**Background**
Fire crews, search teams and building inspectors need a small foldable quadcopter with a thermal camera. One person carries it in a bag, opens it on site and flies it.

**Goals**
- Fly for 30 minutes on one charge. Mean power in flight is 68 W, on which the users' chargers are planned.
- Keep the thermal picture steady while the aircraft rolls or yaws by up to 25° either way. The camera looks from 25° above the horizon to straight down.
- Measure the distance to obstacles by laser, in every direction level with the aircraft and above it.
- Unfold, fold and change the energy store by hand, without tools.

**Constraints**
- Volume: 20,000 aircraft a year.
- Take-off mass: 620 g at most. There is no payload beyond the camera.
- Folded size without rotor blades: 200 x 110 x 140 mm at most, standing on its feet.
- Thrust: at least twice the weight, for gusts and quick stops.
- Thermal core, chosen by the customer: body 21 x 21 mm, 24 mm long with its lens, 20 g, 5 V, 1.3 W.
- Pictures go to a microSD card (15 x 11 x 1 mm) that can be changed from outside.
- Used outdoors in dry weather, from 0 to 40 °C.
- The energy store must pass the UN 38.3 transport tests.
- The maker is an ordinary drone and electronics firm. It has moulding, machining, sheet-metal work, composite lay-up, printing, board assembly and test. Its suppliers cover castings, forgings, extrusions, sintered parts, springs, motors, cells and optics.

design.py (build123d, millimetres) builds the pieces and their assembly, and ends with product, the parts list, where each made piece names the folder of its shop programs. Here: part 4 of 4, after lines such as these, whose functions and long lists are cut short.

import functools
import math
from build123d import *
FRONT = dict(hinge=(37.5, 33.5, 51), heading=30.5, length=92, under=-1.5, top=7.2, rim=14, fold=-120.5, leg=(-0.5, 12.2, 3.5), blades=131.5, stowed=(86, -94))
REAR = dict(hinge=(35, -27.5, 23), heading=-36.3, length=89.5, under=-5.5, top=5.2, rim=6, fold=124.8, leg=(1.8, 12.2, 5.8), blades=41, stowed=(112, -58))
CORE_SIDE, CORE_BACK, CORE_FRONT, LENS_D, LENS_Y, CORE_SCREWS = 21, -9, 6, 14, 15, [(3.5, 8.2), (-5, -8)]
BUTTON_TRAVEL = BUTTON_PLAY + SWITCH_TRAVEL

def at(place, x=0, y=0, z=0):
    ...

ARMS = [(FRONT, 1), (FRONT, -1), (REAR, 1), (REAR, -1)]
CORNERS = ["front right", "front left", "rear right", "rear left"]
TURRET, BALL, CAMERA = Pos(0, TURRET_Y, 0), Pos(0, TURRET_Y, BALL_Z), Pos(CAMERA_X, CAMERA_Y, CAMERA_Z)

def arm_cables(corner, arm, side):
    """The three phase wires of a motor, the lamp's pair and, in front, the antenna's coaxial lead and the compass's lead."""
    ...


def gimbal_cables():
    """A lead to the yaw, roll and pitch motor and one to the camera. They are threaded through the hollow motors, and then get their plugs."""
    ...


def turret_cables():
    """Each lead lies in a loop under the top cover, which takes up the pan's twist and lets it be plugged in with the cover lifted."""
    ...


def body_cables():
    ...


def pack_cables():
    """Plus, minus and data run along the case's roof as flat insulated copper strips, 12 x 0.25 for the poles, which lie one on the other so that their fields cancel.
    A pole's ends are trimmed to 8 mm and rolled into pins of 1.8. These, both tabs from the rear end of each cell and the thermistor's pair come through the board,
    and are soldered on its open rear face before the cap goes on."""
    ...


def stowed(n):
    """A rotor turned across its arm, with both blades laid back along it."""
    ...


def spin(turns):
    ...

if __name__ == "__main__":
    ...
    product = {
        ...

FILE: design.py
        "drives": [*({"joint": f"{corner} rotor", "by": [f"Stator-{n}", f"Magnet ring-{n}"], "rated": 0.03, "peak": 0.045, "speed": 72000} for n, corner in enumerate(CORNERS, 1)),
                   *({"joint": f"gimbal {axis}", "by": [f"Gimbal stator-{n}", f"Gimbal rotor-{n}"], "rated": 0.005, "peak": 0.007, "speed": 100} for n, axis in enumerate(("yaw", "roll", "pitch"), 1)),
                   {"joint": "turret pan", "by": ["Stepper-1", "Stepper shaft-1"], "rated": 0.016, "peak": 0.024, "speed": 180},
                   {"joint": "turret tilt", "by": ["Stepper-2", "Stepper shaft-2"], "rated": 0.01, "peak": 0.015, "speed": 330}],
        "tools": [{"on": "Thermal core-1", "at": at(CAMERA, 0, LENS_Y), "payload_kg": 0}],
        # Rails: 11.4 V, 6 A in hover and 31 A at most, from the three cells through the pack board's 40 A fuse, its switch in the plus line and the 35 A blade connector to the power board;
        #   5 V 3 A from the power board's converter; 3.3 V from a regulator on each board; 1.1 V and 1.8 V for the video processor from the flight board.
        # Rotor motors: a sensorless controller and six transistors each on the power board (5 A, 7.5 A peak), by three wires in the arm, soldered; the sense of rotation is set when
        #   the controller is programmed. The pack reports its current over the data line, and the throttle is held back at 31 A. Arm lamps: 5 V from the power board, by the pair beside it.
        # Turret steppers: a dual bridge each on the power board; the tilt stepper's and the laser's leads run through the hollow yoke. The pan runs gently to its stop at power-up,
        #   and takes the home switch's first pulse from there.
        # Gimbal motors and their Hall sensors: a three-phase bridge each on the gimbal board, by seven wires and a plug each; thermal core and the gyro on the camera board by eight.
        #   Each axis finds its stop at power-up, and is then held by the camera's gyro.
        # Flight board: 5 V and serial link from the power board, and on to the gimbal board; satellite module with the flight gyro, on its dampers, by its lead; compass in the right
        #   front leg by four wires; radio module to the antennas by coaxial leads; downward sensors soldered to it.
        # The pack's button wakes its cell monitor, and has its controller close or open the pack's switch, which cuts every drive. There are no brakes and no fan.
        # The pack is charged outside the aircraft, through its blade connector
        "cables": [*(cable for corner, a in zip(CORNERS, ARMS) for cable in arm_cables(corner, *a)), *gimbal_cables(), *turret_cables(), *body_cables(), *pack_cables()],
        "show": [{"move": {"button": BUTTON_TRAVEL}, "seconds": 0.2}, {"move": {"button": 0}, "seconds": 0.2}, {"light": True, "seconds": 0.2},
                 {"move": {**spin(3), "turret pan": 120, "gimbal yaw": 25, "gimbal pitch": -45}, "seconds": 1.2, "steady": True},
                 {"move": {**spin(7), "turret pan": -120, "turret tilt": 70, "gimbal yaw": -25, "gimbal roll": 20, "gimbal pitch": -90}, "seconds": 1.4, "steady": True},
                 {"move": {**spin(10), "turret pan": 0, "turret tilt": 0, "gimbal yaw": 0, "gimbal roll": 0, "gimbal pitch": 0}, "seconds": 1.2, "steady": True},
                 {"move": {joint: angle + spin(10).get(joint, 0) for n in (1, 2, 3, 4) for joint, angle in stowed(n).items()}, "seconds": 0.6},
                 {"move": {f"{corner} fold": REAR["fold"] for corner in CORNERS[2:]}, "seconds": 0.6}, {"move": {f"{corner} fold": -FRONT["fold"] for corner in CORNERS[:2]}, "seconds": 0.6}],
        "spec": {"grams": 560, "volts": 11.4, "watts": 68, "run_hours": 0.5},
    }
